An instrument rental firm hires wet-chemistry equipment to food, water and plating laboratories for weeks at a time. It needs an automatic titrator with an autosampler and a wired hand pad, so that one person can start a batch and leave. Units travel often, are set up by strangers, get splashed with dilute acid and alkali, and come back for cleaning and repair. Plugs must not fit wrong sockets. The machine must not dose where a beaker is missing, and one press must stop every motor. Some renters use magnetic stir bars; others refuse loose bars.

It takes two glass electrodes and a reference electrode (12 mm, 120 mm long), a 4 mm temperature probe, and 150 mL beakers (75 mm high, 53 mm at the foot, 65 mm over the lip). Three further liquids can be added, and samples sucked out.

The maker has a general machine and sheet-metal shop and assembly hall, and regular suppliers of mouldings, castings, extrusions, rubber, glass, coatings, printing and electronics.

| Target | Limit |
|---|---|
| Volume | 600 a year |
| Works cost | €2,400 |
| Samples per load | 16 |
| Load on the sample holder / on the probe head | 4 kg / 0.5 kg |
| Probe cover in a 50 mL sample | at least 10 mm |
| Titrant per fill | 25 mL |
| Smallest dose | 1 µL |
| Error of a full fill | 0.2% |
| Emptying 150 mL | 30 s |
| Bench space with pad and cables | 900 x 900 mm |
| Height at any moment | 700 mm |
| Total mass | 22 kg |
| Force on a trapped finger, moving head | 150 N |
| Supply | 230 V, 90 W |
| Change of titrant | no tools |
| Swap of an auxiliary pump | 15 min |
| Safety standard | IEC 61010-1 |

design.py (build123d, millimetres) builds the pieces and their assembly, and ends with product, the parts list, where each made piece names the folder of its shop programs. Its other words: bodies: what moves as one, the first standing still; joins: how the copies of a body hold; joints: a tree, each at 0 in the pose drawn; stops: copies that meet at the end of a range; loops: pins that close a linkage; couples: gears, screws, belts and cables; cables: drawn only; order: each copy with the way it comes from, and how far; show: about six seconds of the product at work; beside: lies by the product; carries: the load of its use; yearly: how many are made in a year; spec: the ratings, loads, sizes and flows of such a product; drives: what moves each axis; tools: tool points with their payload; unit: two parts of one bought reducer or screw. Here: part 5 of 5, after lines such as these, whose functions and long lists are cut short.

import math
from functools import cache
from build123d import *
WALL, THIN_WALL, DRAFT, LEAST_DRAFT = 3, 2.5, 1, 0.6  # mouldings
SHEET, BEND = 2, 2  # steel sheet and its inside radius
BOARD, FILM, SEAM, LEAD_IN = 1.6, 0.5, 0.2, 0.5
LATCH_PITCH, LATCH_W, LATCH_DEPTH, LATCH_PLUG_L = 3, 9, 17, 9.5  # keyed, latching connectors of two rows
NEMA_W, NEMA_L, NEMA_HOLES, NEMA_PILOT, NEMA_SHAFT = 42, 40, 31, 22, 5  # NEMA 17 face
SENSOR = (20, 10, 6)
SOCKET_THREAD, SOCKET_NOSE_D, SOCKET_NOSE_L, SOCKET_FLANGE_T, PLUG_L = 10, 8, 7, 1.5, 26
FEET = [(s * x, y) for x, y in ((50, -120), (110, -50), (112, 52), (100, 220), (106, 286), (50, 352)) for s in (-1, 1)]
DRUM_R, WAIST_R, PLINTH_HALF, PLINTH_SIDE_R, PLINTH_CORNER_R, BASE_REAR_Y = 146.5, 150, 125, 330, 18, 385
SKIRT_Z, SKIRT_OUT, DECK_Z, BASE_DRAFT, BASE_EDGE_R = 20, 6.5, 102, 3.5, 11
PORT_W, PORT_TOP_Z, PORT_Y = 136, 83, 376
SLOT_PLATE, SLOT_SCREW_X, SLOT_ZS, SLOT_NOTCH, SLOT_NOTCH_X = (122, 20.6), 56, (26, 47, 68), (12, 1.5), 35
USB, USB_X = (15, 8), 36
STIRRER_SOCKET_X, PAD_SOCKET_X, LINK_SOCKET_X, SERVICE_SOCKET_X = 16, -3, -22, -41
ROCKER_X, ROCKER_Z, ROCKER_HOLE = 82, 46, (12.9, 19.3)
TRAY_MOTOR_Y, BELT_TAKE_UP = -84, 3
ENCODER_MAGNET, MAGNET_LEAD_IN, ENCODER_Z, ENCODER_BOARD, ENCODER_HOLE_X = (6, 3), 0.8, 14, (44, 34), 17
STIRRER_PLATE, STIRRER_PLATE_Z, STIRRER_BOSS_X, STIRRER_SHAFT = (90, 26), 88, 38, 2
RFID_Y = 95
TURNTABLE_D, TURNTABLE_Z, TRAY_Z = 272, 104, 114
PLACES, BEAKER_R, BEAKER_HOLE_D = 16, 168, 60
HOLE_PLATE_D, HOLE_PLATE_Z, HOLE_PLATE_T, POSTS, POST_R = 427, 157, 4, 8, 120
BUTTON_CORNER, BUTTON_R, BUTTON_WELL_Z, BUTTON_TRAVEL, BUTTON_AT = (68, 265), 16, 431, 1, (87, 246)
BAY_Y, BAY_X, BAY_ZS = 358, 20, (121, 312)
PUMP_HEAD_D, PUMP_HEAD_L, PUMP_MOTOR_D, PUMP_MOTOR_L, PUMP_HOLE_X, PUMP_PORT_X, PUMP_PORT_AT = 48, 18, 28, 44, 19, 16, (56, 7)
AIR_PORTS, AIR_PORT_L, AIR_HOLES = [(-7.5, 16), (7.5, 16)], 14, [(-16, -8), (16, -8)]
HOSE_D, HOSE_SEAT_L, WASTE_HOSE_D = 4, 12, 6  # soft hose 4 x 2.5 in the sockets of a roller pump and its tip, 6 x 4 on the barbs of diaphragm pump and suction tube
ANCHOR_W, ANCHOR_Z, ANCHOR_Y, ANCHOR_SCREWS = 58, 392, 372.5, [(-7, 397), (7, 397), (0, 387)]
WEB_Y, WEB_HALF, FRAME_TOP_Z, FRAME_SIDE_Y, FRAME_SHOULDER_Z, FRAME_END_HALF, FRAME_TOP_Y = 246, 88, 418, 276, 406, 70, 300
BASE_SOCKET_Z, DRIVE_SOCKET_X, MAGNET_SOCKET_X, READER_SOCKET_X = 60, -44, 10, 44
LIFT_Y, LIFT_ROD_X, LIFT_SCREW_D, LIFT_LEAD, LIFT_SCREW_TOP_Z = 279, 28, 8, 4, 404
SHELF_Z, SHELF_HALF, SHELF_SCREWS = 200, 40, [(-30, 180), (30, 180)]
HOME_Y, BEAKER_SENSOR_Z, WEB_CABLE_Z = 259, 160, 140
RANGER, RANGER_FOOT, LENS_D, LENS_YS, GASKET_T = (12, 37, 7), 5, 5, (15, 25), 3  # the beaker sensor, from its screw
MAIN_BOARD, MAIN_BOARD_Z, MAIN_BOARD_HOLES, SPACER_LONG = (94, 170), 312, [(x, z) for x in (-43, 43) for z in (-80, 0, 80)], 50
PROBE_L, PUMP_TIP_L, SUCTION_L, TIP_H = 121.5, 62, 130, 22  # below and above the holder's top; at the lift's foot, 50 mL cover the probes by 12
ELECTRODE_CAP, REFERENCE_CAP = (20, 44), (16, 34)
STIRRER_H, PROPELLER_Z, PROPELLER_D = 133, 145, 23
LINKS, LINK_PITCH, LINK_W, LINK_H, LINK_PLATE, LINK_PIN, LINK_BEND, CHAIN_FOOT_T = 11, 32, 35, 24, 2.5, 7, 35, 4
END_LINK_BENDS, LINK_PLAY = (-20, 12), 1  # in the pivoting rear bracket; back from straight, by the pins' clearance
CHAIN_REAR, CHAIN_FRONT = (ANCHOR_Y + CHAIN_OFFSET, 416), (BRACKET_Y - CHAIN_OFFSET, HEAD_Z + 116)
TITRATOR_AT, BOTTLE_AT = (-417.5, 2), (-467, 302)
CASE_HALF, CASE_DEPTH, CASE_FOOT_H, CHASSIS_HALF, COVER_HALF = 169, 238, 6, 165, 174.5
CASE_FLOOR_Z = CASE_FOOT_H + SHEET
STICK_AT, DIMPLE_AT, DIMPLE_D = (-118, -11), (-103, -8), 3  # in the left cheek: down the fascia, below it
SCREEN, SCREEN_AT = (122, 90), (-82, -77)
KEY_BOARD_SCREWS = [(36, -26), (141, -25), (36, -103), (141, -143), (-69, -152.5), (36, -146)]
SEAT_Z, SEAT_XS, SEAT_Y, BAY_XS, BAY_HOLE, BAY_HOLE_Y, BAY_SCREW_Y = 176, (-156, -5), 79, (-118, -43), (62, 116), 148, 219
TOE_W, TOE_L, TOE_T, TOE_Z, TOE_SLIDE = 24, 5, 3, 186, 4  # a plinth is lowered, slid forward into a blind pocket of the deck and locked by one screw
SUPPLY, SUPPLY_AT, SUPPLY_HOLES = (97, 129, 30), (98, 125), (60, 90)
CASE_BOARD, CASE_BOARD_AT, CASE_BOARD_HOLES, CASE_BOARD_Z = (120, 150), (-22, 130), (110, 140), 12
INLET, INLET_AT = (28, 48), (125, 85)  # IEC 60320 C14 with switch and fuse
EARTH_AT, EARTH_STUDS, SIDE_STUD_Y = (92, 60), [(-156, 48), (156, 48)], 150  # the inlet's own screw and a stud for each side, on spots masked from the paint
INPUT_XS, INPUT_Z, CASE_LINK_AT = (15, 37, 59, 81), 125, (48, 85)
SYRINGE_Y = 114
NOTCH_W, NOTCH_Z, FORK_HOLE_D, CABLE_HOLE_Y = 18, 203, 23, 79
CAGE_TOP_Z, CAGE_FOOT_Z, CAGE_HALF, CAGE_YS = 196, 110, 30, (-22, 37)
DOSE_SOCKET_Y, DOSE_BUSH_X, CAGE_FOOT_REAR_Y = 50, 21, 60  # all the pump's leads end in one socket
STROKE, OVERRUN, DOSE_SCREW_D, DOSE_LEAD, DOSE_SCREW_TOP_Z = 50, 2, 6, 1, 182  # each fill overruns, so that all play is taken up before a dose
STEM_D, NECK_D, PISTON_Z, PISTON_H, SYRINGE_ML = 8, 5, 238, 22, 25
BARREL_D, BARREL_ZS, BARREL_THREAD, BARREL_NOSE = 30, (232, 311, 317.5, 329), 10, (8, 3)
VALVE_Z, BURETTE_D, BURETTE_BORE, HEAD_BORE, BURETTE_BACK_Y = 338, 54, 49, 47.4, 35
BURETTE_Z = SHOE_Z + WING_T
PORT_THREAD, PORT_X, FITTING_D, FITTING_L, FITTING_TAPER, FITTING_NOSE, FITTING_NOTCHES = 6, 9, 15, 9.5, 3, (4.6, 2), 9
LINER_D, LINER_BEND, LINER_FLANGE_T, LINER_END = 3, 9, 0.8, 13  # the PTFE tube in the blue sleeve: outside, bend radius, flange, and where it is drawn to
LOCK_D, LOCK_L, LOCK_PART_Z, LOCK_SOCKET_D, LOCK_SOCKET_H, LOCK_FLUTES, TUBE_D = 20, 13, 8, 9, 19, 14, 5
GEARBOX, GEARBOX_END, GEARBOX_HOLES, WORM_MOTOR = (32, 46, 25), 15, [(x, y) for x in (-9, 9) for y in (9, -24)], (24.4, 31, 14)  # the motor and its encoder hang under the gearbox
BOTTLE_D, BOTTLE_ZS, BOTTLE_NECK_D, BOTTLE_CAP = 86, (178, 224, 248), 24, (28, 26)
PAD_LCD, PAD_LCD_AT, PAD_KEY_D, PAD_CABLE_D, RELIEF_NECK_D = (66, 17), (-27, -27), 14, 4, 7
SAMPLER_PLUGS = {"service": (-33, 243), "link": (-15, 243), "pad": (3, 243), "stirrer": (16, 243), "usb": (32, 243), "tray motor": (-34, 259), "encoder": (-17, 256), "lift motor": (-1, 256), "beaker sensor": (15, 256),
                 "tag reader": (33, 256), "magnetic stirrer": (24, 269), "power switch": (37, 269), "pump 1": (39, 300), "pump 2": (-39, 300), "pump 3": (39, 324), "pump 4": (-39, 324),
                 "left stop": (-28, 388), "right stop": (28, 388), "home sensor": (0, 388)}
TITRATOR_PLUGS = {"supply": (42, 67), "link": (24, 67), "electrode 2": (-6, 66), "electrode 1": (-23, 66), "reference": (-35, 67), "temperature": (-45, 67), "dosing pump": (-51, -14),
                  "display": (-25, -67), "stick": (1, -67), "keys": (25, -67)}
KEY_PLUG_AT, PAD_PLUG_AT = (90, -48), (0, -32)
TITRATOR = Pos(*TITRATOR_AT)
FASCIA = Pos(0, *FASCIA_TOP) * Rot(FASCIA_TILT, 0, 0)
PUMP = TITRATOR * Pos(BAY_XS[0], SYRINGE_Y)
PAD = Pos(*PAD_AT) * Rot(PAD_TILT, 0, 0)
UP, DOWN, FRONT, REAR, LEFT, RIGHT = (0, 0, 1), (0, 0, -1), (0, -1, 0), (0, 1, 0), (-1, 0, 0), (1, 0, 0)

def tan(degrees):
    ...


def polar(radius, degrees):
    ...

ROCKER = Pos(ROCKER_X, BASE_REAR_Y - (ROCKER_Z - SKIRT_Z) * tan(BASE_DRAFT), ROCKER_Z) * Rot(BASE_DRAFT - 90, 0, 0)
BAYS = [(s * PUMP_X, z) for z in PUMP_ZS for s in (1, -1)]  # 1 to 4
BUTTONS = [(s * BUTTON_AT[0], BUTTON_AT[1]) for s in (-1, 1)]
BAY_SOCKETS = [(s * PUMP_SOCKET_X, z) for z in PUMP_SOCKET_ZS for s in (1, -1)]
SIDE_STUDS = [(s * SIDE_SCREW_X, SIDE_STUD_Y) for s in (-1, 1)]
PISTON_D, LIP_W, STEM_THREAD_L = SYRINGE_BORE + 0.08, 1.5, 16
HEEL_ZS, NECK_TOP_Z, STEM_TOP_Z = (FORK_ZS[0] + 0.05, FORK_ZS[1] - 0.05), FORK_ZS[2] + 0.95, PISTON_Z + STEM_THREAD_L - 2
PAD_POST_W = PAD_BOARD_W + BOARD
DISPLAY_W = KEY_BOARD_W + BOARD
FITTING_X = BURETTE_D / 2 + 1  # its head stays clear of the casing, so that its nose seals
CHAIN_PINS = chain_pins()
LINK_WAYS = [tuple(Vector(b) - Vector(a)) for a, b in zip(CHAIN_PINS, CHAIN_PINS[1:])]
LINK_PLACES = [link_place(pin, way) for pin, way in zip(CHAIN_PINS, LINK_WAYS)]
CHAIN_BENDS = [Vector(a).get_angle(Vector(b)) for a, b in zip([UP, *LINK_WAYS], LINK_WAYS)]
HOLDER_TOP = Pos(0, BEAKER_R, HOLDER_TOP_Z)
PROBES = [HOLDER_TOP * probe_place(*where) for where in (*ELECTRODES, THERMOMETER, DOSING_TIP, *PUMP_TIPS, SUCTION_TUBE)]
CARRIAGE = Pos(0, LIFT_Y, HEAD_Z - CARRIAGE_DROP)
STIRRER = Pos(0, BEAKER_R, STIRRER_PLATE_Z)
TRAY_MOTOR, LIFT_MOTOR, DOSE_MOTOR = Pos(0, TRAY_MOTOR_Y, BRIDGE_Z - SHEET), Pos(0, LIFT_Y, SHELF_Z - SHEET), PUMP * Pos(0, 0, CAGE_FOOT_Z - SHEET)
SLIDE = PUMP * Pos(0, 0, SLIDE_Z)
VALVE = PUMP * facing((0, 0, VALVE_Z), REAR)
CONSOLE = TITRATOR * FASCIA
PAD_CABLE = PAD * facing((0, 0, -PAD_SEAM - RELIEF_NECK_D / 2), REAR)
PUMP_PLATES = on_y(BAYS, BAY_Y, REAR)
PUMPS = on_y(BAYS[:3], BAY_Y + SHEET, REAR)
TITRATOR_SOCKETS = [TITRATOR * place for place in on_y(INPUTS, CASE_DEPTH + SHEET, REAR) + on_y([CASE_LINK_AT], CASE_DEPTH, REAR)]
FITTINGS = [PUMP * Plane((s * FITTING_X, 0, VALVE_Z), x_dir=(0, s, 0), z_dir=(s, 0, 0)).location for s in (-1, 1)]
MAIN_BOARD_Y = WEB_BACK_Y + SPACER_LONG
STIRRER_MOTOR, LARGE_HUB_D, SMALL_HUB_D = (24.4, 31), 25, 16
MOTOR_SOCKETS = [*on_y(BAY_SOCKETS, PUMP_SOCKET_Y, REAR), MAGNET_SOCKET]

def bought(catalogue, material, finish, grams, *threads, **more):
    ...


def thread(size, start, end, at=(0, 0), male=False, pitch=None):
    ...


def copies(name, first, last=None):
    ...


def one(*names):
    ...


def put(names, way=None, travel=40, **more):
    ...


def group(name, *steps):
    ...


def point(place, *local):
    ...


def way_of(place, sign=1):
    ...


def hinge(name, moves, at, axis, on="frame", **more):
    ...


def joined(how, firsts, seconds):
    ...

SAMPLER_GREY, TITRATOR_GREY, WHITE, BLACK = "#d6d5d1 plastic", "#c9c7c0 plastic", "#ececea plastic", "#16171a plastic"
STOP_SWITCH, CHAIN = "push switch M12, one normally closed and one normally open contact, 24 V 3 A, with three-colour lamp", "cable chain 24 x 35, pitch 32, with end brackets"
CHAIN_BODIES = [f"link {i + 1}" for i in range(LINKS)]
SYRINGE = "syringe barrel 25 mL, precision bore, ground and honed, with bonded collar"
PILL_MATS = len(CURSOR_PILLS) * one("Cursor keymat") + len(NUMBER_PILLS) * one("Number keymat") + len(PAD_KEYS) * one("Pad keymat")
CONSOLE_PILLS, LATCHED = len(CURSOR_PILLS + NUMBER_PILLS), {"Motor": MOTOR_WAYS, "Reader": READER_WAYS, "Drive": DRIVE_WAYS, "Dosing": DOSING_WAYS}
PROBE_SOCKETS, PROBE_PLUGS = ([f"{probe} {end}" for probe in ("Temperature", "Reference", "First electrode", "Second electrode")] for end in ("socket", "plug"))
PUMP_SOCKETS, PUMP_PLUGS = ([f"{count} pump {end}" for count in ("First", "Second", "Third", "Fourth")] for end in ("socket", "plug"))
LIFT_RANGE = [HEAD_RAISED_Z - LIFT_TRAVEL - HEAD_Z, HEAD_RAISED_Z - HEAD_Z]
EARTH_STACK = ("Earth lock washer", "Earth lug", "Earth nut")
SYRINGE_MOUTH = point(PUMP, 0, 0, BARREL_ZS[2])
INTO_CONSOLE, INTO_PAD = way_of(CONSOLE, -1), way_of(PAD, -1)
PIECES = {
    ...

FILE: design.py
    "Electrode": bought("glass electrode 12 x 120 with lead", "glass", "clear", 30),
    "Electrode cap": bought("glass electrode 12 x 120 with lead", "PP", "#138a3e plastic", 13),
    "Reference electrode": bought("reference electrode 12 x 120 with lead", "PC", "#b98a35 plastic", 22),
    "Reference cap": bought("reference electrode 12 x 120 with lead", "PP", BLACK, 6),
    "Temperature probe": bought("temperature probe 4 x 120 with lead", "stainless steel", WHITE, 20),
    "Dosing tip": bought("dispensing tip with sleeve guide", "PTFE", WHITE, 4),
    "Pump tip": bought("short dispensing tip for reagent or rinse water, with a seat for 4 mm hose", "PTFE", WHITE, 3),
    "Suction tube": bought("suction tube 4 x 130 with collar and barb for 6 x 4 hose", "stainless steel 316", "stainless steel", 14),
    "Chain rear end": bought(CHAIN, "PA6", BLACK, 7),
    "Chain link": bought(CHAIN, "PA6", BLACK, 8),
    "Chain front end": bought(CHAIN, "PA6", BLACK, 7),
    "Syringe barrel": bought(SYRINGE, "glass", "clear", 50, thread(BARREL_THREAD, BARREL_ZS[2], BARREL_ZS[3] - BARREL_NOSE[1], male=True)),
    "Syringe collar": bought(SYRINGE, "PP", WHITE, 9),
    "Plug spring": bought("stacked wave spring 15 x 20, free length 9, 16 N/mm", "stainless steel 301", "stainless steel", 1),
    "Tube fitting": bought("flanged tube fitting M6 with notched head", "PP", WHITE, 2, thread(PORT_THREAD, 0, PORT_X - FITTING_X + FITTING_NOSE[1], male=True)),
    "Tube end": bought("PTFE tube 3 x 2, flanged", "PTFE", "clear", 0.3, tube=LINER_D),
    "Bottle": bought("reagent bottle 1 L", "HDPE", "#f0edf0 plastic", 70, thread(BOTTLE_NECK_D, BOTTLE_ZS[2] - 14, BOTTLE_ZS[2], male=True, pitch=3)),
    "Bottle cap": bought("vented bottle cap with tube port", "PP", "#f0edf0 plastic", 5, thread(BOTTLE_NECK_D, BOTTLE_ZS[2] - 14, BOTTLE_ZS[2], pitch=3)),
}
PIECES["Piston rod"]["threads"] = [thread(6, PISTON_Z + 2, STEM_TOP_Z, male=True)]
PIECES["Piston"]["threads"] = [thread(6, 0, STEM_THREAD_L)]

BODIES = {
    "frame": one("Base plate"),
    "turntable": [*one("Spindle", "Spindle nut", "Bearing spacer", "Encoder magnet", "Large pulley", "Hub", "Spider", "Turntable", "Tray dish", "Hole plate", "Tray knob", "Tray tag"), *copies("Bearing inner ring", 1, 2), *copies("Large set screw", 1, 2),
                  *copies("Spider screw", 1, 4), *copies("Turntable screw", 1, 4), *copies("Tray pin", 1, 2), *copies("Hole plate screw", 1, POSTS), *copies("Beaker", 1, PLACES)],
    "tray rotor": one("Tray motor shaft", "Small pulley", "Small set screw"),
    "head": [*one("Carriage", "Lift nut", "Head bracket", "Arm bumper", "Head ring", "Ring strap", "Stirrer ring", "Electrode holder", "Reference electrode", "Reference cap", "Temperature probe", "Dosing tip", "Suction tube", "Overhead stirrer", "Chain front end"), *copies("Pump tip", 1, 3), *copies("Guide bush", 1, 4),
             *copies("Nut screw", 1, 2), *copies("Cheek screw", 1, 4), *copies("Ring screw", 1, 2), *copies("Electrode", 1, 2), *copies("Electrode cap", 1, 2), *copies("Chain screw", 1, 2), *copies("Chain nut", 1, 2)],
    "lift rotor": one("Lift screw"),
    "propeller": one("Overhead stirrer shaft", "Propeller"),
    "stirrer magnets": [*one("Stirrer motor shaft", "Magnet carrier"), *copies("Stirrer magnet", 1, 2), *copies("Carrier set screw", 1, 2)],
    "piston": [*one("Dosing slide", "Dosing nut", "Push rod", "Piston rod", "Piston", "Piston ring"), *copies("Guide bush", 5, 8), *copies("Nut screw", 3, 4), "Small set screw-2"],
    "dosing rotor": one("Dosing screw"),
    "valve": [*one("Valve motor shaft", "Valve wheel", "Stop pin", "Valve stem", "Valve plug"), "Small set screw-3"],
    "light screen": one("Light screen"),
    "left button": ["Left button-1", "Stop plunger-1"],
    "right button": ["Right button-1", "Stop plunger-2"],
    **{f"pump rotor {i}": copies("Roller pump rotor", i) for i in (1, 2, 3)},
    **{body: copies("Chain link", i + 1) for i, body in enumerate(CHAIN_BODIES)},
}

JOINS = [
    *joined("glue", copies("Sampler foot", 1, len(FEET)), one("Base plate")),
    *joined("glue", copies("Titrator foot", 1, 4), one("Chassis")),
    *joined("glue", copies("Pad foot", 1, 4), one("Pad bottom")),
    *joined("glue", one("Encoder magnet", "Tray tag", "Tag reader", "Sensor window", "Overlay", "Pad overlay", "Lens gasket"), one("Spindle", "Tray dish", "Base shell", "Tower front", "Fascia", "Pad top", "Beaker sensor")),
    *joined("glue", one("Display window", "Display window", "Pad window", "Pad window", "Arm bumper"), one("Fascia", "Overlay", "Pad top", "Pad overlay", "Head bracket")),
    *joined("overmould", PILL_MATS, copies("Key pill", 1, len(PILL_MATS))),
    *joined("glue", copies("Stirrer magnet", 1, 2), one("Magnet carrier")),
    *joined("press", copies("Standoff", 1, 6), 2 * one("Base plate") + 4 * one("Chassis")),
    *joined("press", copies("Bearing inner ring", 1, 2), one("Spindle")),
    *joined("press", copies("Tray pin", 1, 2), one("Turntable")),
    *joined("press", copies("Guide bush", 1, 8), 4 * one("Carriage") + 4 * one("Dosing slide")),
    *joined("press", copies("Buffer", 1, 8), 2 * copies("Lift rod", 1, 2) + 2 * copies("Dosing rod", 1, 2)),
    *joined("press", copies("Sampler clinch nut", 1, 16), 6 * one("Base plate") + 6 * one("Tower frame") + 4 * one("Base plate")),
    *joined("press", copies("Frame clinch nut", 1, 11), 4 * one("Drive bridge") + 5 * one("Tower frame") + 2 * one("Motor shelf")),
    *joined("press", [*copies("Case clinch nut", 1, 7), "Hood clinch nut-1"], 2 * one("Left side") + 2 * one("Right side") + 3 * one("Chassis") + one("Valve mount")),
    *joined("press", copies("Panel clinch nut", 1, 4), one("Chassis")),
    *joined("press", copies("Earth stud", 1, 4), 2 * one("Chassis") + one("Left side", "Right side")),
    *joined("press", copies("Cable bush", 1, 3), one("Valve mount", "Tower frame", "Cage foot")),
    *joined("press", one("Propeller", "Burette base", "Stop pin", "Burette catch"), one("Overhead stirrer shaft", "Burette casing", "Valve wheel", "Pump plinth")),
    *joined("glue", one("Left button", "Right button"), copies("Stop plunger", 1, 2)),
    *joined("press", one("Mini-DIN plug", *PROBE_PLUGS), one("Mini-DIN socket", *PROBE_SOCKETS)),  # plugged in, and held by their sprung contacts
    *joined("press", copies("Tube lock", 1, 2), copies("Tube fitting", 1, 2)),
    *joined("press", one("Overhead stirrer", "Electrode holder"), one("Stirrer ring")),
    *joined("rests", [*copies("Electrode cap", 1, 2), *copies("Pump tip", 1, 3), *one("Reference cap", "Temperature probe", "Dosing tip", "Suction tube")], one("Electrode holder")),
    *joined("snap", one("Power switch", "USB socket", "Stick socket", "Mains inlet"), one("Base shell", "Socket plate", "Fascia", "Chassis")),
    ["Burette base-1", "Burette catch-1", "snap"],
    *joined("snap", one("Drive socket", "Reader socket", "Motor socket", *PUMP_SOCKETS, "Dosing socket"), 7 * one("Tower frame") + one("Cage foot")),
    *joined("snap", one("Drive plug", "Reader plug", "Dosing plug", "Motor plug", *PUMP_PLUGS), one("Drive socket", "Reader socket", "Dosing socket", "Motor socket", *PUMP_SOCKETS)),
    *joined("rests", copies("Beaker", 1, PLACES), one("Tray dish")),
    ["Electrode holder-1", "Head ring-1", "rests"],
    ["Pad display-1", "Pad board-1", "solder"],
]

JOINTS = [
    hinge("turntable", "turntable", (0, 0, TRAY_Z), UP, after={"lift": LIFT_RANGE[1]}),
    hinge("tray rotor", "tray rotor", point(TRAY_MOTOR), UP),
    {"name": "lift", "type": "slide", "on": "frame", "moves": "head", "at": point(CARRIAGE), "axis": UP, "range": LIFT_RANGE},
    hinge("lift rotor", "lift rotor", point(LIFT_MOTOR), UP),
    hinge("propeller", "propeller", point(HOLDER_TOP), UP, on="head"),
    hinge("magnetic stirrer", "stirrer magnets", point(STIRRER), UP),
    {"name": "piston", "type": "slide", "on": "frame", "moves": "piston", "at": point(SLIDE), "axis": UP, "range": [-OVERRUN, STROKE]},
    hinge("dosing rotor", "dosing rotor", point(DOSE_MOTOR), UP),
    hinge("valve", "valve", point(VALVE), REAR, range=[0, 90]),
    hinge("light screen", "light screen", point(PUMP, 0, 0, BURETTE_Z), UP),
    *(hinge(f"pump {i + 1}", f"pump rotor {i + 1}", point(place), REAR) for i, place in enumerate(PUMPS)),
    *({"name": f"{side} stop", "type": "slide", "on": "frame", "moves": f"{side} button", "at": (*BUTTONS[i], BUTTON_WELL_Z), "axis": DOWN, "range": [0, BUTTON_TRAVEL], "holds_by": [f"Stop switch-{i + 1}", f"Stop plunger-{i + 1}"]} for i, side in enumerate(("left", "right"))),
    *(hinge(f"chain {i + 1}", body, CHAIN_PINS[i], RIGHT, on=(["frame"] + CHAIN_BODIES)[i], range=[end - CHAIN_BENDS[i] for end in ((-LINK_PLAY, LINK_BEND) if i else END_LINK_BENDS)], limp=True) for i, body in enumerate(CHAIN_BODIES)),
]

ORDER = [
    put("Base plate-1"),
    put(copies("Sampler clinch nut", 1, 6), FRONT),
    put(copies("Sampler clinch nut", 13, 16), UP),
    put(copies("Sampler foot", 1, len(FEET)), DOWN),
    put(copies("Standoff", 1, 2), DOWN),
    put("Encoder board-1", UP),
    put(copies("Board screw", 1, 2), UP),
    group("bridge", put("Drive bridge-1"), put(copies("Frame clinch nut", 1, 4), UP)),
    group("turntable drive",
          put("Spindle-1"),
          put(["Bearing outer ring-2", "Bearing inner ring-2"], DOWN, 50),
          put("Bearing spacer-1", DOWN),
          put(["Bearing outer ring-1", "Bearing inner ring-1"], DOWN),
          put("Spindle nut-1", DOWN),
          put("Encoder magnet-1", DOWN),
          put("Bearing housing-1", DOWN, 50),
          put("@bridge", UP, 110),
          put(copies("Housing screw", 1, 4), UP),
          put(one("Tray motor", "Tray motor shaft"), DOWN, 80),
          put(copies("Stepper screw", 1, 4), UP),
          put(one("Large pulley", "Small pulley"), UP, 50),
          put(one("Large set screw", "Small set screw"), RIGHT),
          put("Belt-1", in_place="wound"),
          put("Hub-1", UP),
          put("Large set screw-2", RIGHT)),
    put("@turntable drive", UP),
    put(copies("Bridge screw", 1, 4), DOWN),
    put(copies("Pillar", 1, 6), UP),
    put(copies("Pillar screw", 1, 6), DOWN),
    group("sockets",
          put("Socket plate-1"),
          put(one("Mini-DIN socket", "Service socket", "Pad socket", "Threaded socket", "USB socket"), REAR),
          *(put(name, FRONT) for name in copies("Socket nut", 1, 4))),
    put("@sockets", REAR),
    put(copies("Slot blank", 1, 2), REAR),
    put(copies("Slot screw", 1, 6), REAR),
    group("magnetic stirrer",
          put("Stirrer plate-1"),
          put(one("Stirrer motor", "Stirrer motor shaft"), DOWN),
          put(copies("Small motor screw", 1, 2), UP),
          put("Magnet carrier-1", UP),
          put("Carrier set screw-1", LEFT),
          put("Carrier set screw-2", RIGHT),
          put(copies("Stirrer magnet", 1, 2), UP)),
    group("base cover",
          put("Base shell-1"),
          put("Power switch-1", way_of(ROCKER)),
          put("Tag reader-1", DOWN, 100)),
    put("@base cover", UP, 120),
    put(copies("Pillar screw", 7, 12), UP),
    put("@magnetic stirrer", DOWN, 110),
    put(copies("Stirrer plate screw", 1, 2), DOWN, 100),
    group("carriage",
          put("Carriage-1"),
          put(copies("Guide bush", 1, 2), DOWN),
          put(copies("Guide bush", 3, 4), UP),
          put("Lift nut-1", DOWN),
          put(copies("Nut screw", 1, 2), DOWN)),
    group("lift",
          put("Motor shelf-1"),
          put(copies("Frame clinch nut", 10, 11), REAR),
          put(one("Lift motor", "Lift screw"), DOWN, 230),
          put(copies("Stepper screw", 5, 8), UP),
          put(copies("Lift rod", 1, 2), UP),
          put(copies("Buffer", 1, 2), UP, 220),
          put("@carriage", UP, 200),
          put(copies("Rod screw", 1, 2), DOWN),  # tightened with the carriage down on its buffers: it sets the rods to its own pitch
          put(copies("Buffer", 3, 4), UP)),
    group("cap",
          put("Tower cap-1"),
          *(put([f"Stop switch-{i}", f"Stop plunger-{i}"], UP) for i in (1, 2)),
          put(copies("Switch nut", 1, 2), DOWN),
          put(one("Left button", "Right button"), UP)),
    group("arm", put("Head bracket-1"), put("Arm bumper-1", REAR)),
    group("tower",
          put("Tower frame-1"),
          put(copies("Frame clinch nut", 5, 9), UP),
          put(copies("Sampler clinch nut", 7, 12), FRONT),
          put(["Cable bush-2", *one(*PUMP_SOCKETS)], REAR),
          put(one("Drive socket", "Reader socket", "Motor socket"), FRONT),
          put("Beaker sensor-1", FRONT),
          put("Sensor screw-1", REAR),
          put("Lens gasket-1", FRONT),
          put("Optical sensor-1", REAR, 60),
          put("Sensor screw-2", UP),
          put("@lift", REAR, 70),
          put(copies("Frame screw", 6, 7), FRONT),
          put(copies("Rod screw", 3, 4), UP),  # tightened with the carriage run up to the top
          put("@arm", FRONT),
          put(copies("Cheek screw", 1, 2), LEFT, 90),
          put(copies("Cheek screw", 3, 4), RIGHT, 90),
          put(copies("Pillar", 7, 10), REAR),
          put(copies("Pillar screw", 13, 16), FRONT)),

    put("@tower", UP, 120),
    put(copies("Frame screw", 1, 5), DOWN),
    put(one("Drive plug", "Reader plug", "Motor plug"), path=[[0, -35, 0], [0, 0, -90]]),
    put("Hatch cover-1", DOWN),
    put(copies("Hatch screw", 1, 4), DOWN),
    group("front shell", put("Tower front-1"), put("Sensor window-1", FRONT)),
    put("@front shell", path=[[0, -30, 0], [0, 0, 10], [0, -50, 0]]),
    put(copies("Tower screw", 1, 4), REAR),
    put("@cap", UP),
    put(copies("Tower screw", 5, 8), DOWN),
    put(copies("Board spacer", 1, 6), REAR),
    put("Sampler board-1", REAR),
    put(copies("Board screw", 3, 8), REAR),
    put("Tower rear-1", REAR, 100),
    put(copies("Pillar screw", 17, 20), REAR),
    put(copies("Bay cover", 1, 4), REAR, 70),
    put(one(*PUMP_PLUGS), REAR, 80),  # each through its window, while its pump hangs outside on its lead
    *(step for i in (1, 2, 3) for step in (
        group(f"pump module {i}", put(f"Roller pump plate-{i}"), put([f"Roller pump-{i}", f"Roller pump rotor-{i}"], REAR, 50), put(copies("Pump screw", 2 * i - 1, 2 * i), FRONT)),
        put(f"@pump module {i}", REAR, 70),
        put(copies("Bay screw", 4 * i - 3, 4 * i), REAR))),
    group("pump module 4", put("Diaphragm pump plate-1"), put("Diaphragm pump-1", FRONT), put(copies("Pump screw", 7, 8), REAR)),
    put("@pump module 4", REAR, 70),
    put(copies("Bay screw", 13, 16), REAR),
    group("turntable", put("Turntable-1"), put(copies("Tray pin", 1, 2), UP)),
    put("Spider-1", UP),
    put(copies("Spider screw", 1, 4), UP),
    put("@turntable", UP),
    put(copies("Turntable screw", 1, 4), UP),
    group("tray", put("Tray dish-1"), put("Tray tag-1", UP, 70), put("Hole plate-1", UP), put(copies("Hole plate screw", 1, POSTS), UP)),
    put("@tray", path=[[0, 0, 15], [0, -300, 0]]),
    put("Tray knob-1", UP, 80),
    put(copies("Beaker", 1, PLACES), UP, 50),
    put("Head ring-1", FRONT),
    put("Ring strap-1", UP, 90),
    put(copies("Ring screw", 1, 2), UP),
    put("Electrode holder-1", UP),
    *(put(name, way_of(place), PUMP_TIP_L + 5) for name, place in zip(copies("Pump tip", 1, 3), PROBES[5:8])),
    put("Chain front end-1", FRONT),
    put(copies("Chain screw", 1, 2), FRONT),
    put(copies("Chain nut", 1, 2), path=[[0, 4.3, 0], [0, 0, 140]]),
    group("overhead stirrer", put(one("Overhead stirrer", "Overhead stirrer shaft")), put("Stirrer ring-1", in_place="wound"), put("Propeller-1", DOWN)),
    put("@overhead stirrer", UP, 140),
    *(put([f"Electrode-{i + 1}", f"Electrode cap-{i + 1}"], way_of(PROBES[i]), 125) for i in (0, 1)),
    put(one("Reference electrode", "Reference cap"), way_of(PROBES[2]), 125),
    put("Temperature probe-1", way_of(PROBES[3]), 125),
    put("Dosing tip-1", way_of(PROBES[4]), 125),
    put("Suction tube-1", way_of(PROBES[8]), SUCTION_L + 5),
    put("Chain rear end-1", REAR),
    put(copies("Anchor screw", 1, 3), REAR),
    *(put(name, in_place="opened") for name in copies("Chain link", 1, LINKS)),
    put(one("Mini-DIN plug", "Pad plug", "Threaded plug"), REAR),
    *(group(f"{side.lower()} side", put(f"{side} side-1"), put(copies("Case clinch nut", 2 * i + 1, 2 * i + 2), UP), put(f"Earth stud-{i + 3}", DOWN)) for i, side in enumerate(("Left", "Right"))),
    *(group(mat.lower(), put(f"{mat} keymat-1"), put([f"Key pill-{i + 1}" for i, name in enumerate(PILL_MATS) if name.startswith(mat)], way)) for mat, way in (("Cursor", INTO_CONSOLE), ("Number", INTO_CONSOLE))),
    group("console",
          put("Fascia-1"),
          put("Display window-1", way_of(CONSOLE)),
          put("Overlay-1", way_of(CONSOLE)),
          put("Stick socket-1", LEFT),
          put("@cursor", INTO_CONSOLE, 60),
          put("@number", INTO_CONSOLE, 60),
          put("Key board-1", INTO_CONSOLE, 60),
          put(copies("Key board screw", 1, len(KEY_BOARD_SCREWS)), INTO_CONSOLE),
          put("Display-1", INTO_CONSOLE, 60),
          put(copies("Fascia screw", 1, 4), INTO_CONSOLE),
          *(put(f"@{side} side", INTO_CONSOLE, 60) for side in ("left", "right")),
          put(copies("Fascia screw", 5, 8), INTO_CONSOLE)),
    group("dosing slide",
          put("Dosing slide-1"),
          put(copies("Guide bush", 5, 6), DOWN),
          put(copies("Guide bush", 7, 8), UP),
          put("Dosing nut-1", DOWN),
          put(copies("Nut screw", 3, 4), DOWN),
          put("Push rod-1", UP),
          put("Small set screw-2", FRONT)),
    group("cage",
          put("Cage top-1"),
          put("Optical sensor-2", DOWN),
          put("Sensor screw-3", UP),
          put(copies("Dosing rod", 1, 4), DOWN),
          put(copies("Buffer", 7, 8), DOWN, 90),
          put("@dosing slide", DOWN, 110),
          put(copies("Rod screw", 9, 12), UP),  # tightened with the slide pushed up against its buffers: it sets the rods to its own pitch
          put("Rod wiper-1", UP)),
    group("dosing motor", put("Cage foot-1"), put(one("Dosing motor", "Dosing screw"), DOWN, 80), put(copies("Stepper screw", 9, 12), UP), put("Cable bush-3", UP), put("Dosing socket-1", DOWN)),
    group("valve wheel", put("Valve wheel-1"), put("Stop pin-1", REAR)),
    group("valve mount", put("Valve mount-1"), put("Hood clinch nut-1", FRONT, 10), put("Cable bush-1", UP)),
    group("dosing pump",
          put("Pump plinth-1"),
          put("Burette catch-1", UP),
          put("@cage", DOWN),
          put(copies("Plinth screw", 1, 3), DOWN),
          put(copies("Buffer", 5, 6), DOWN),
          put("@dosing motor", DOWN, 80),
          put(copies("Rod screw", 5, 8), DOWN),  # tightened with the slide run down, where its bushes set the rods and its nut the motor
          put("@valve mount", UP),
          put(copies("Plinth screw", 4, 5), UP),
          put(one("Valve motor", "Valve motor shaft"), REAR),
          put(copies("Small motor screw", 3, 6), FRONT),
          put("@valve wheel", FRONT),
          put("Small set screw-3", UP),
          put("Pump hood-1", UP, 150),
          put("Hood screw-1", REAR),
          put("Dosing plug-1", DOWN)),  # its harness reaches up out of the bay
    group("piston", put("Piston-1"), put("Piston ring-1", in_place="wound"), put("Piston rod-1", DOWN)),  # O-rings are rolled into their grooves
    *(group(name, put(f"Tube end-{i}"), put(f"Tube fitting-{i}", along=f"Tube end-{i}")) for i, name in enumerate(("inlet tube", "outlet tube"), 1)),  # each fitting is strung on from the tube's plain end
    group("burette",
          put("Burette base-1"),
          put("Light screen-1", UP),
          put("Burette casing-1", UP, 120),
          put("Valve body-1", REAR, 60),
          put("Valve plug-1", REAR, 60),
          put("Valve stem-1", REAR),
          put("Plug washer-1", REAR),
          put("Plug spring-1", REAR),
          put("Valve cap-1", REAR),
          put(copies("Valve cap screw", 1, 3), REAR),
          put("@inlet tube", LEFT),
          put("@outlet tube", RIGHT),
          put(one("Syringe barrel", "Syringe collar"), DOWN, 120),
          put("@piston", DOWN, 60),
          *(put(f"Tube lock-{i}", along=f"Tube end-{i}") for i in (1, 2))),  # the tube is bent into the upright notch, and its lock slid down it
    group("inputs", put("Input panel-1"), put(one(*PROBE_SOCKETS), REAR), *(put(name, FRONT) for name in copies("Socket nut", 5, 8))),
    group("titrator",
          put("Chassis-1"),
          put(copies("Case clinch nut", 5, 7) + copies("Panel clinch nut", 1, 4), FRONT),
          put(["Earth screw-1", *copies("Earth stud", 1, 2)], REAR),
          put(copies("Titrator foot", 1, 4), DOWN),
          put(copies("Standoff", 3, 6), DOWN),
          put("Titrator board-1", UP),
          put(copies("Board screw", 9, 12), UP),
          *(put(copies(name, 1, 3), FRONT) for name in EARTH_STACK),
          put("Power supply-1", UP),
          put(copies("Chassis screw", 5, 8), DOWN),
          put(["Mains inlet-1", "Threaded socket-2"], REAR),
          put("Socket nut-9", FRONT),
          put("@inputs", REAR),
          put(copies("Panel screw", 1, 4), REAR),
          put("@console", UP, 190),
          put(copies("Chassis screw", 1, 4), DOWN),
          *(put(copies(name, 4, 5), UP) for name in EARTH_STACK),
          put("Deck-1", path=[[0, 12, 0], [0, 0, 50]]),
          put(copies("Deck screw", 1, 3), REAR),
          put("Blank support-1", path=[[0, TOE_SLIDE, 0], [0, 0, 40]]),
          put("@dosing pump", path=[[0, TOE_SLIDE, 0], [0, 0, 140]]),
          put(copies("Locking screw", 1, 2), UP),
          put("@burette", path=[[0, -32, 0], [0, 0, 170]]),
          put(["Threaded plug-2", *one(*PROBE_PLUGS)], REAR)),
    put("@titrator", LEFT),
    group("bottle", put("Bottle-1"), put("Bottle cap-1", UP)),
    put("@bottle", REAR),
    group("pad keys", put("Pad keymat-1"), put(copies("Key pill", CONSOLE_PILLS + 1, len(PILL_MATS)), INTO_PAD)),
    group("pad",
          put("Pad top-1"),
          put("Pad window-1", way_of(PAD)),
          put("Pad overlay-1", way_of(PAD)),
          put("@pad keys", INTO_PAD),
          put("Pad display-1", INTO_PAD),
          put("Pad board-1", INTO_PAD),
          put("Strain relief-1", INTO_PAD),
          put("Pad bottom-1", INTO_PAD),
          put(copies("Pad screw", 1, 4), INTO_PAD),
          put(copies("Pad foot", 1, 4), DOWN)),
    put("@pad", FRONT),
]


# ======== Cables and tubes


def run(radius, *points, within=Location()):
    """Straight runs with rounded corners."""
    line = [Vector(point(within, *p)) for p in points]
    ways = [(b - a).normalized() for a, b in zip(line, line[1:])]
    stations = [(line[0], ways[0])]
    for p, before, after in zip(line[1:], ways, ways[1:]):
        back = radius * tan(before.get_angle(after) / 2)
        stations += [(p - before * back, before), (p + after * back, after)]
    return [["frame", tuple(p), tuple(way)] for p, way in [*stations, (line[-1], ways[-1])]]


def curve(first_way, last_way, *points, body="frame"):
    """A free curve through the points."""
    line = [Vector(p) for p in points]
    middles = [((b - a).normalized() + (c - b).normalized()).normalized() for a, b, c in zip(line, line[1:], line[2:])]
    return [[body, tuple(p), tuple(way)] for p, way in zip(line, [first_way, *middles, last_way])]


def cable(diameter, finish, *parts):
    return {"d": diameter, "finish": finish, "through": [station for part in parts for station in part]}


def harness(diameter, *points, finish="grey rubber", within=Location()):
    return cable(diameter, finish, run(3.3 * diameter, *points, within=within))


def to_sampler_board(name, diameter, y, *points, pins_aside=0):
    x, z = SAMPLER_PLUGS[name]
    x += pins_aside * PLUG_PITCH
    return harness(diameter, *points, (x, y, z), (x, MAIN_BOARD_Y + BOARD, z))


def up_the_tower(name, diameter, y, *points):
    return to_sampler_board(name, diameter, y, *points, (SAMPLER_PLUGS[name][0], y, points[-1][2]))


def to_titrator_board(name, diameter, z, *points):
    x, y = (a + b for a, b in zip(TITRATOR_PLUGS[name], CASE_BOARD_AT))
    return harness(diameter, *points, (x, y, z), (x, y, CASE_BOARD_Z + BOARD), within=TITRATOR)


def pair(lead):
    """Out and back, side by side; at the plug they lie along x."""
    across, stations = Vector(RIGHT), []
    for body, p, way in reversed(lead["through"]):
        way = Vector(way)
        if stations:
            turn = last.cross(way)
            across = across.rotate(Axis((0, 0, 0), turn), last.get_angle(way)) if turn.length > 1e-6 else across
        stations.insert(0, (body, Vector(p), tuple(way), across))
        last = way
    return [cable(1.5, finish, [[body, tuple(p + across * side), way] for body, p, way, across in stations]) for side, finish in ((1.1, "red rubber"), (-1.1, "black rubber"))]


def through_chain(lane, links, out):
    """Up into the chain's rear end, and out between two crossbars after so many links."""
    inside = [[body, point(place, LINK_PITCH / 2, lane, out), tuple(Vector(way).normalized())] for body, place, way in zip(CHAIN_BODIES[:links], LINK_PLACES, LINK_WAYS)]
    leaving = LINK_PLACES[links - 1] * Pos(LINK_PITCH + 6, lane, LINK_H / 2) * Rot(0, 60, 0)
    return [["frame", (lane, CHAIN_REAR[0] + out, ANCHOR_Z), UP], *inside, [CHAIN_BODIES[links - 1], point(leaving), way_of(leaving)]]


def onto_head(place, height, *points):
    """In a bow, which is the slack that it needs as the chain rolls back at the top of the lift."""
    top = point(place, 0, 0, height)
    return curve(tuple((Vector([*points, top][1]) - Vector(points[0])).normalized()), way_of(place, -1), *points, top, body="head")


def probe_lead(socket, lane, probe, height, *points):
    """From its plug on the titrator along the bench, up behind the tower and through the chain."""
    (x, y, z), bench_y = point(TITRATOR_SOCKETS[socket], 0, 0, PLUG_L), LEAD_BENCH_Y - socket * (LEAD_D + 1)
    rise_y = CHAIN_REAR[0] + CHAIN_LANE_OUT
    bench = run(22, (x, y, z), (x, y + 50, z), (x, y + 75, LEAD_D / 2), (x, bench_y, LEAD_D / 2), (lane - 60, bench_y, LEAD_D / 2), (lane, bench_y, 110), (lane, rise_y, 240), (lane, rise_y, 300))
    return cable(LEAD_D, "black rubber", bench, through_chain(lane, 9, CHAIN_LANE_OUT), onto_head(PROBES[probe], height, *points))


def pump_hose(diameter, start, lane, probe, *points):
    """From a pump's port through the chain, under the leads, and in one sweep out between the last two crossbars to its tip."""
    rise_y = CHAIN_REAR[0] + HOSE_LANE_OUT
    behind = run(3 * diameter, *start, (lane, rise_y, 335 + 2 * abs(lane)), (lane, rise_y, 375))
    *inside, _, (link, _, way) = through_chain(lane, LINKS - 1, HOSE_LANE_OUT)
    leaving = [link, point(LINK_PLACES[-2], LINK_PITCH + 2, lane, LINK_H / 2), way]
    return cable(diameter, "clear", behind, inside, [leaving], onto_head(PROBES[probe], TIP_H, *points))


def roller_outlet(pump, side, *further):
    x, y, z = point(PUMPS[pump], side * PUMP_PORT_X, *PUMP_PORT_AT)
    return [(x, y, z - 6), (x, y, z + 3 * HOSE_D), *((x + dx, y + dy, z + dz) for dx, dy, dz in further)]


def pump_lead(bay):
    """Long enough for the pump to hang outside its window while it is plugged in."""
    (x, z), (socket_x, socket_z) = BAYS[bay], BAY_SOCKETS[bay]
    side, up = math.copysign(1, x), math.copysign(1, z - socket_z)
    return harness(2, (x, PUMP_MOTOR_Y, z + up * (PUMP_MOTOR_D / 2 - 2)), (x, PUMP_MOTOR_Y, z + up * 30), (x + side * 30, 330, z + up * 30), (x + side * 30, 330, socket_z), (socket_x, 330, socket_z),
                   point(MOTOR_SOCKETS[bay], 0, 0, LATCH_PLUG_L))


def bay_harness(bay):
    """From the socket behind a bay, round the edge of the sampler's board."""
    (x, z), name, y = BAY_SOCKETS[bay], f"pump {bay + 1}", 268 - 8 * (bay // 2)
    edge_x, top = math.copysign(MAIN_BOARD[0] / 2 + 9, x), SAMPLER_PLUGS[name][1]
    return to_sampler_board(name, 2, 314, point(MOTOR_SOCKETS[bay], 0, 0, -LATCH_DEPTH), (x, y, z), (edge_x, y, top), (edge_x, 314, top))


LEAD_D, LEAD_BENCH_Y, CHAIN_LANE_OUT, BLUE = 3, 446, 4, "#1f9fe0 plastic"
HOSE_LANE_OUT, AIR_INLET = -3, point(PUMP_PLATES[3], *AIR_PORTS[0], AIR_PORT_L)
SOCKET_BACK_Y, PLUG_END_Y, SOCKET_Z = PORT_Y + SHEET - 12, PORT_Y + SHEET + PLUG_L, SLOT_ZS[0]
CASE_SOCKET_Y, INLET_Y, TERMINAL_Y, TERMINAL_Z = CASE_DEPTH - 12, CASE_DEPTH - 26, SUPPLY_AT[1] + SUPPLY[1] / 2 - 7, CASE_FLOOR_Z + 16
INLET_LOCK, OUTLET_LOCK = (point(place, 0, LINER_END, LOCK_PART_Z) for place in FITTINGS)
EARTH_LUG, *BOND_LUGS = ((x, CASE_DEPTH - SHEET - 3, z - 16) for x, z in (EARTH_AT, *EARTH_STUDS))
SIDE_LUG_Z, GREEN_YELLOW = CASE_FLOOR_Z + SHEET + 3, "#9bbf30 rubber"
PAD_PLUG = point(PAD, *PAD_PLUG_AT, -PAD_POST_W - 3)
LINK_PLUG = point(TITRATOR_SOCKETS[4], 0, 0, PLUG_L)
PUMP_MOTOR_Y = BAY_Y + SHEET - PUMP_MOTOR_L + 4
WEB_PLUG_Y, WEB_SOCKET_Y, DOSE_SOCKET_Z = WEB_Y - LATCH_PLUG_L, WEB_Y + LATCH_DEPTH, CAGE_FOOT_Z - SHEET + LATCH_DEPTH
TRAY_LEAD_X, ENCODER_LEAD_X = DRIVE_SOCKET_X - 4, DRIVE_SOCKET_X + 4

PLUG_PITCH = 2.5  # JST XH
STOPS = list(zip(("left stop", "right stop"), BUTTONS))

POWER_LEADS = [
    up_the_tower("power switch", 3, 328, point(ROCKER, 0, 0, -17), (ROCKER_X, 328, ROCKER_Z)),
    harness(3, (-12, TRAY_MOTOR_Y + NEMA_W / 2, 26), (-12, -50, 26), (-28, -25, 26), (-28, 60, 26), *((TRAY_LEAD_X, y, BASE_SOCKET_Z) for y in (150, WEB_PLUG_Y))),
    up_the_tower("tray motor", 3, 320, *((TRAY_LEAD_X, y, BASE_SOCKET_Z) for y in (WEB_SOCKET_Y, 285))),
    harness(2, (0, BEAKER_R, STIRRER_PLATE_Z - STIRRER_MOTOR[1]), (0, BEAKER_R, 30), (MAGNET_SOCKET_X, 195, 30), *((MAGNET_SOCKET_X, y, BASE_SOCKET_Z) for y in (215, WEB_PLUG_Y))),
    up_the_tower("magnetic stirrer", 2, 328, *((MAGNET_SOCKET_X, y, BASE_SOCKET_Z) for y in (WEB_SOCKET_Y, 318))),
    up_the_tower("lift motor", 3, 320, (SAMPLER_PLUGS["lift motor"][0], LIFT_Y + NEMA_W / 2, SHELF_Z - 36)),
    *(to_sampler_board(name, 3, 314, (x, y + 4, 418), (x, 314, 418), (x * 0.7, 314, 410), pins_aside=2) for name, (x, y) in STOPS),
    *(lead(bay) for bay in range(len(BAYS)) for lead in (pump_lead, bay_harness)),
    to_titrator_board("supply", 4, 52, (72, TERMINAL_Y, TERMINAL_Z), (72, TERMINAL_Y, 52)),
    harness(2, (12, NEMA_W / 2, 80), (12, 32, 80), *((x, DOSE_SOCKET_Y, z) for x, z in ((DOSE_BUSH_X, 80), (DOSE_BUSH_X, 145), (6, 145), (6, DOSE_SOCKET_Z))), within=PUMP),
    harness(3, (0, CABLE_HOLE_Y, VALVE_Z + GEARBOX_END - GEARBOX[1] - sum(WORM_MOTOR[1:])), (0, CABLE_HOLE_Y, 175), (0, DOSE_SOCKET_Y, 150), (0, DOSE_SOCKET_Y, DOSE_SOCKET_Z), within=PUMP),
]

# Rails. Mains: 100-240 V, 2 A, from the fused and switched inlet to the supply; the earth goes to a screw threaded through the chassis, and each side has a stud and wire of its own.
# 24 V, 4 A: from the supply to the titrator board on 10 A plugs. A 2 A fuse feeds the titrator; a 3.15 A fuse feeds the 5-core link cable, the rocker switch and the sampler board.
# 24 V motor rail of the sampler, 2.5 A: through a relay that holds itself through the closed contacts of both stop switches, so that either button drops it for good.
#   Each button's open contact has an input of its own; when both have been held for 5 s and let go, the controller pulls the relay in again with one pulse.
# 24 V drive rail of the titrator, 1 A: through a second relay, whose coil hangs on the sampler's motor rail by the link's fifth core, so that the buttons cut dosing and valve too.
#   Without a sampler, a blind plug in the link's socket feeds that coil.
# 5 V, 1 A and 3.3 V, 0.3 A: a step-down converter and a regulator on each main board. The probes' amplifiers and their converter have an isolated 5 V of their own, and their sockets sit in a plastic panel.
# Sampler board: a TMC2226 each for the tray motor (1.2 A a phase) and the lift motor (600 rpm at top speed), with their stall outputs read. The lift's sense resistors hold it to 0.3 A,
#   0.1 N m, whatever the software asks: it stalls at 60 to 80 N, where head, payload and friction need 32. A MOSFET that is rated at 2.5 V on its gate, with a freewheel diode,
#   for each of the four pumps (0.25 A, 1 A to start) and the two stirrers (0.13 A); inputs for the tray encoder, the tag reader, the home and beaker sensors and the stop circuit;
#   RS-485 to the titrator, a serial line to the pad, USB type C for a barcode reader. Each has its own keyed plug and the harness named after it below.
#   Tray motor, lift motor and encoder have plugs that fit nowhere else on the board. On both main boards, the data lines that leave the case have a TVS array at their plug.
# Titrator board: a TMC2226 for the dosing motor (held by its sense resistors to 0.33 A a phase, at which it stalls at 200 N and reports it); a DRV8871 for the valve motor (0.3 A), which is homed on its stop pin,
#   with inputs for its encoder; the dosing sensor's input; guarded buffers for the probes; the display, the key board and the USB stick's socket.
# The motors have no brakes: the dosing screw and the valve's worm lock themselves, and the lift's nut and its motor's detent hold the head.
# The reagent, rinse and waste bottles on the pumps' other ports are the laboratory's own
CABLES = [
    cable(TUBE_D, BLUE, curve(UP, DOWN, INLET_LOCK, (-566, 118, 396), (-541, 140, 454), (-491, 190, 483), (-450, 245, 446), (-441, 285, 371), (-458, 299, 305), (*BOTTLE_AT, BOTTLE_ZS[2] + 12)), [["frame", (*BOTTLE_AT, 8), DOWN]]),
    cable(TUBE_D, BLUE, curve(UP, UP, OUTLET_LOCK, (-494, 122, 399), (-476, 150, 432), (-444, 185, 456), (-404, 225, 465), (-365, 265, 442), (-340, 300, 380), (-305, 335, 305), (-252, 365, 253), (-183, 390, 228),
                              (-110, 408, 240), (-25, 408, 285), (8, 392, 355)), through_chain(8, 8, CHAIN_LANE_OUT), onto_head(PROBES[4], TIP_H, (18, 172, 434), (31, 132, 398), (31, 134, 345))),
    probe_lead(0, -10.3, 3, 68, (-25, 178, 402), (-33, 142, 402), (-31, 141, 372)),
    probe_lead(1, -7, 2, REFERENCE_CAP[1] + 3, (-21, 186, 394), (-33, 163, 372), (-31, 172, 340)),
    probe_lead(2, -3.7, 0, ELECTRODE_CAP[1] + 3, (-16, 181, 405), (-22, 150, 412), (-9, 124, 385), (-1, 131, 348)),
    probe_lead(3, 3.2, 1, ELECTRODE_CAP[1] + 3, (18, 184, 400), (32, 160, 380), (30, 174, 348)),
    cable(LEAD_D, "black rubber", run(16, (STIRRER_SOCKET_X, PLUG_END_Y, SOCKET_Z), (STIRRER_SOCKET_X, 428, SOCKET_Z), (-0.3, 428, 110), (-0.3, CHAIN_REAR[0] + CHAIN_LANE_OUT, 240), (-0.3, CHAIN_REAR[0] + CHAIN_LANE_OUT, 300)),
          through_chain(-0.3, 8, CHAIN_LANE_OUT), onto_head(HOLDER_TOP, STIRRER_H + 12, (-8, 184, 446), (-22, 166, 456), (-14, 154, 472), (0, 164, 452))),
    pump_hose(HOSE_D, roller_outlet(0, 1), 9, 6, (26, 185, 346), (32, 183, 340), (39, 175, 325)),
    pump_hose(HOSE_D, roller_outlet(1, -1), -9, 7, (-21, 193, 361), (-27, 197, 338), (-14, 197, 316)),
    pump_hose(HOSE_D, roller_outlet(2, 1, (0, 27, 12), (-14, 16, 80)), 3, 5, (6, 195, 363), (9, 185, 342), (15, 189, 321)),
    pump_hose(WASTE_HOSE_D, [AIR_INLET, (AIR_INLET[0], AIR_INLET[1] + 24, AIR_INLET[2]), (-30, 383, 298)], -3, 8, (4, 190, 370), (20, 176, 357), (23, 147, 332)),
    cable(5, "black rubber", run(17, LINK_PLUG, (LINK_PLUG[0], 296, LINK_PLUG[2]), (LINK_PLUG[0], 318, 2.5), (LINK_PLUG[0], 460, 2.5), (LINK_SOCKET_X, 460, 2.5), (LINK_SOCKET_X, 422, SOCKET_Z), (LINK_SOCKET_X, PLUG_END_Y, SOCKET_Z))),
    cable(PAD_CABLE_D, SAMPLER_GREY, run(14, (PAD_SOCKET_X, PLUG_END_Y, SOCKET_Z), (PAD_SOCKET_X, 416, SOCKET_Z), (30, 450, 2), (70, 450, 2), (142, 385, 2), (142, 277, 2), (124, 150, 2)),
          curve((-0.14, -1, 0), (-0.45, -0.75, 0.5), (122, 135, 2), *((*polar(DRUM_R + 12, a), 2) for a in (25, 0, -25, -50, -70)), (24, -165, 8)),
          [["frame", at, way_of(PAD_CABLE, -1)] for at in (point(PAD_CABLE, 0, 0, 14), point(PAD_CABLE, 0, 0, -6), PAD_PLUG)]),
    *(up_the_tower(name, 3, 312, (x, y, SOCKET_Z), (x, 345, SOCKET_Z), (SAMPLER_PLUGS[name][0], 326, SOCKET_Z))
      for name, x, y in (("service", SERVICE_SOCKET_X, SOCKET_BACK_Y), ("link", LINK_SOCKET_X, SOCKET_BACK_Y), ("pad", PAD_SOCKET_X, SOCKET_BACK_Y), ("usb", USB_X, PORT_Y + SHEET - 18))),
    up_the_tower("stirrer", 3, 312, (STIRRER_SOCKET_X, SOCKET_BACK_Y, SOCKET_Z)),
    harness(2, (0, ENCODER_BOARD[1] / 2, ENCODER_Z + BOARD + 1.5), (0, 60, ENCODER_Z + BOARD + 1.5), *((ENCODER_LEAD_X, y, BASE_SOCKET_Z) for y in (150, WEB_PLUG_Y))),
    up_the_tower("encoder", 2, 320, *((ENCODER_LEAD_X, y, BASE_SOCKET_Z) for y in (WEB_SOCKET_Y, 285))),
    harness(2, (20, RFID_Y, DECK_Z - WALL - 3), (40, RFID_Y, DECK_Z - WALL - 3), *((READER_SOCKET_X, y, BASE_SOCKET_Z) for y in (140, WEB_PLUG_Y))),
    up_the_tower("tag reader", 2, 320, *((READER_SOCKET_X, y, BASE_SOCKET_Z) for y in (WEB_SOCKET_Y, 285))),
    up_the_tower("beaker sensor", 2, 320, (0, WEB_Y - 4.5, BEAKER_SENSOR_Z - RANGER_FOOT), (0, WEB_Y - 4.5, WEB_CABLE_Z), (0, 275, WEB_CABLE_Z)),
    to_sampler_board("home sensor", 2, 312, (SENSOR[0] / 2, HOME_Y, 412.5), (43, HOME_Y, 412.5), (43, 312, 412.5)),
    *(harness(2, (INLET_AT[0] + dx, INLET_Y, INLET_AT[1] + 8), (INLET_AT[0] + dx, TERMINAL_Y, INLET_AT[1] + 8), (INLET_AT[0] + dx, TERMINAL_Y, TERMINAL_Z), finish=finish, within=TITRATOR) for dx, finish in ((4, "brown rubber"), (-6, "blue rubber"))),
    harness(2, (INLET_AT[0], INLET_Y, INLET_AT[1] - 14), (INLET_AT[0], 202, INLET_AT[1] - 14), (110, 215, 28), (*EARTH_LUG[:2], 28), EARTH_LUG, finish=GREEN_YELLOW, within=TITRATOR),
    harness(2, EARTH_LUG, (*EARTH_LUG[:2], 22), (95, 210, 22), (105, 200, 50), (109, TERMINAL_Y, 50), (109, TERMINAL_Y, TERMINAL_Z), finish=GREEN_YELLOW, within=TITRATOR),
    *(harness(2, lug, (*lug[:2], 21), (x, y + 40, 21), (x, y + 26, SIDE_LUG_Z), (x, y + 16, SIDE_LUG_Z), finish=GREEN_YELLOW, within=TITRATOR) for lug, (x, y) in zip(BOND_LUGS, SIDE_STUDS)),
    *(wire for lead in POWER_LEADS for wire in pair(lead)),

    *(to_sampler_board(name, 2, 320, (x, y + 4, 415.5), (x, 320, 415.5), (x * 0.7, 320, 406), pins_aside=-1) for name, (x, y) in STOPS),  # the buttons' lamps and open contacts
    to_titrator_board("link", 3, 60, (CASE_LINK_AT[0], CASE_SOCKET_Y, CASE_LINK_AT[1]), (CASE_LINK_AT[0], 205, CASE_LINK_AT[1])),
    *(to_titrator_board(name, 2.5, 60, (x, CASE_SOCKET_Y + SHEET, INPUT_Z), (x, 206, INPUT_Z)) for name, x in zip(("temperature", "reference", "electrode 1", "electrode 2"), INPUT_XS)),
    to_titrator_board("display", 3, 50, point(FASCIA, *SCREEN_AT, -DISPLAY_W - 6), point(FASCIA, *SCREEN_AT, -70)),
    to_titrator_board("stick", 2.5, 62, *(point(FASCIA, 14 - COVER_HALF, STICK_AT[0], w) for w in (STICK_AT[1] - USB[1] / 2, -31)), (14 - COVER_HALF, 45, 122)),
    to_titrator_board("keys", 3, 60, point(FASCIA, *KEY_PLUG_AT, -DISPLAY_W), point(FASCIA, *KEY_PLUG_AT, -70)),
    harness(1.5, (13, 11, 191.5), (6.5, 18, 191.5), (6.5, 42, 191.5), (-6, DOSE_SOCKET_Y, 175), (-6, DOSE_SOCKET_Y, DOSE_SOCKET_Z), within=PUMP),
    to_titrator_board("dosing pump", 5, 58, *((BAY_XS[0], SYRINGE_Y + DOSE_SOCKET_Y, z) for z in (CAGE_FOOT_Z - SHEET - LATCH_PLUG_L, 14)), (-138, 45, 14), (-95, 45, 14), (-95, 80, 58)),  # a loop of 350, which reaches up out of the bay
]

product = {
    "name": "Automatic titrator with autosampler",
    "yearly": 600,
    "pieces": PIECES,
    "bodies": BODIES,
    "joins": JOINS,
    "joints": JOINTS,
    "loops": [{"between": [CHAIN_BODIES[-1], "head"], "at": CHAIN_PINS[-1], "axis": RIGHT}],
    "stops": [
        {"joint": "lift", "at": LIFT_RANGE[0], "between": one("Carriage", "Buffer")},
        {"joint": "lift", "at": LIFT_RANGE[1], "between": ["Carriage-1", "Buffer-3"]},
        {"joint": "piston", "at": -OVERRUN, "between": ["Dosing slide-1", "Buffer-5"]},
        {"joint": "piston", "at": STROKE, "between": ["Dosing slide-1", "Buffer-7"]},
        *({"joint": "valve", "at": at, "between": one("Stop pin", "Valve mount")} for at in (0, 90)),
        *({"joint": f"{side} stop", "at": at, "between": [f"Stop plunger-{i + 1}", f"Stop switch-{i + 1}"]} for i, side in enumerate(("left", "right")) for at in (0, BUTTON_TRAVEL)),
    ],
    "couples": [
        {"follows": "tray rotor", "drive": "turntable", "between": one("Small pulley", "Large pulley"), "belt": "Belt-1"},
        {"follows": "lift rotor", "drive": "lift", "ratio": -360 / LIFT_LEAD, "between": one("Lift screw", "Lift nut"), "unit": True},
        {"follows": "dosing rotor", "drive": "piston", "ratio": -360 / DOSE_LEAD, "between": one("Dosing screw", "Dosing nut"), "unit": True},
    ],
    "drives": [
        {"joint": "turntable", "by": one("Tray motor", "Tray motor shaft"), "rated": 1.5, "peak": 2.2, "speed": 45},
        {"joint": "lift", "by": one("Lift motor", "Lift screw"), "rated": 50, "peak": 80, "speed": 40},
        {"joint": "piston", "by": one("Dosing motor", "Dosing screw"), "rated": 75, "peak": 200, "speed": 1.7},
        {"joint": "valve", "by": one("Valve motor", "Valve motor shaft"), "rated": 0.6, "peak": 1, "speed": 90},
        {"joint": "propeller", "by": one("Overhead stirrer", "Overhead stirrer shaft"), "rated": 0.008, "peak": 0.02, "speed": 15000},
        {"joint": "magnetic stirrer", "by": one("Stirrer motor", "Stirrer motor shaft"), "rated": 0.01, "peak": 0.03, "speed": 9000},
        *({"joint": f"pump {i}", "by": [f"Roller pump-{i}", f"Roller pump rotor-{i}"], "rated": 0.1, "peak": 0.2, "speed": 1800} for i in (1, 2, 3)),
    ],
    "tools": [{"on": "Electrode holder-1", "at": point(HOLDER_TOP), "payload_kg": 0.5}, {"on": "Tray dish-1", "at": (0, 0, TRAY_Z + WALL), "payload_kg": 4}],
    "carries": [{"on": ["Tray dish-1"], "newtons": 40}],
    "beside": one("Titrator foot", "Pad foot", "Bottle", "Bottle cap"),  # the whole titrator, the pad and the bottle stand on the bench, tied to the sampler only by cables and tubes
    "cables": CABLES,
    "order": ORDER,
    "show": [
        {"move": {"lift": LIFT_RANGE[1]}, "seconds": 1.2},
        {"move": {"turntable": 2 * 360 / PLACES}, "seconds": 1},
        {"move": {"lift": LIFT_RANGE[0] + 1}, "seconds": 1.2},
        {"move": {"piston": STROKE, "propeller": 1080, "magnetic stirrer": 1080, "pump 1": 360, "pump 2": 360, "pump 3": 360}, "seconds": 1.5, "steady": True},
        {"move": {"valve": 90}, "seconds": 0.4},
        {"move": {"piston": -OVERRUN, "lift": LIFT_RANGE[1]}, "seconds": 1.2},
    ],
    "spec": {"grams": 18000, "volts": 230, "watts": 90,
             "flows": [{"of": "water", "bar": 1, "in": point(FITTINGS[0], 0, LINER_END - 1, LOCK_PART_Z), "out": SYRINGE_MOUTH, "open": {"valve": 90}, "shut": {"valve": 0}, "bore": 1.5},
                       {"of": "water", "bar": 1, "in": SYRINGE_MOUTH, "out": point(FITTINGS[1], 0, LINER_END - 1, LOCK_PART_Z), "open": {"valve": 0}, "shut": {"valve": 90}, "bore": 1.5}]},
}
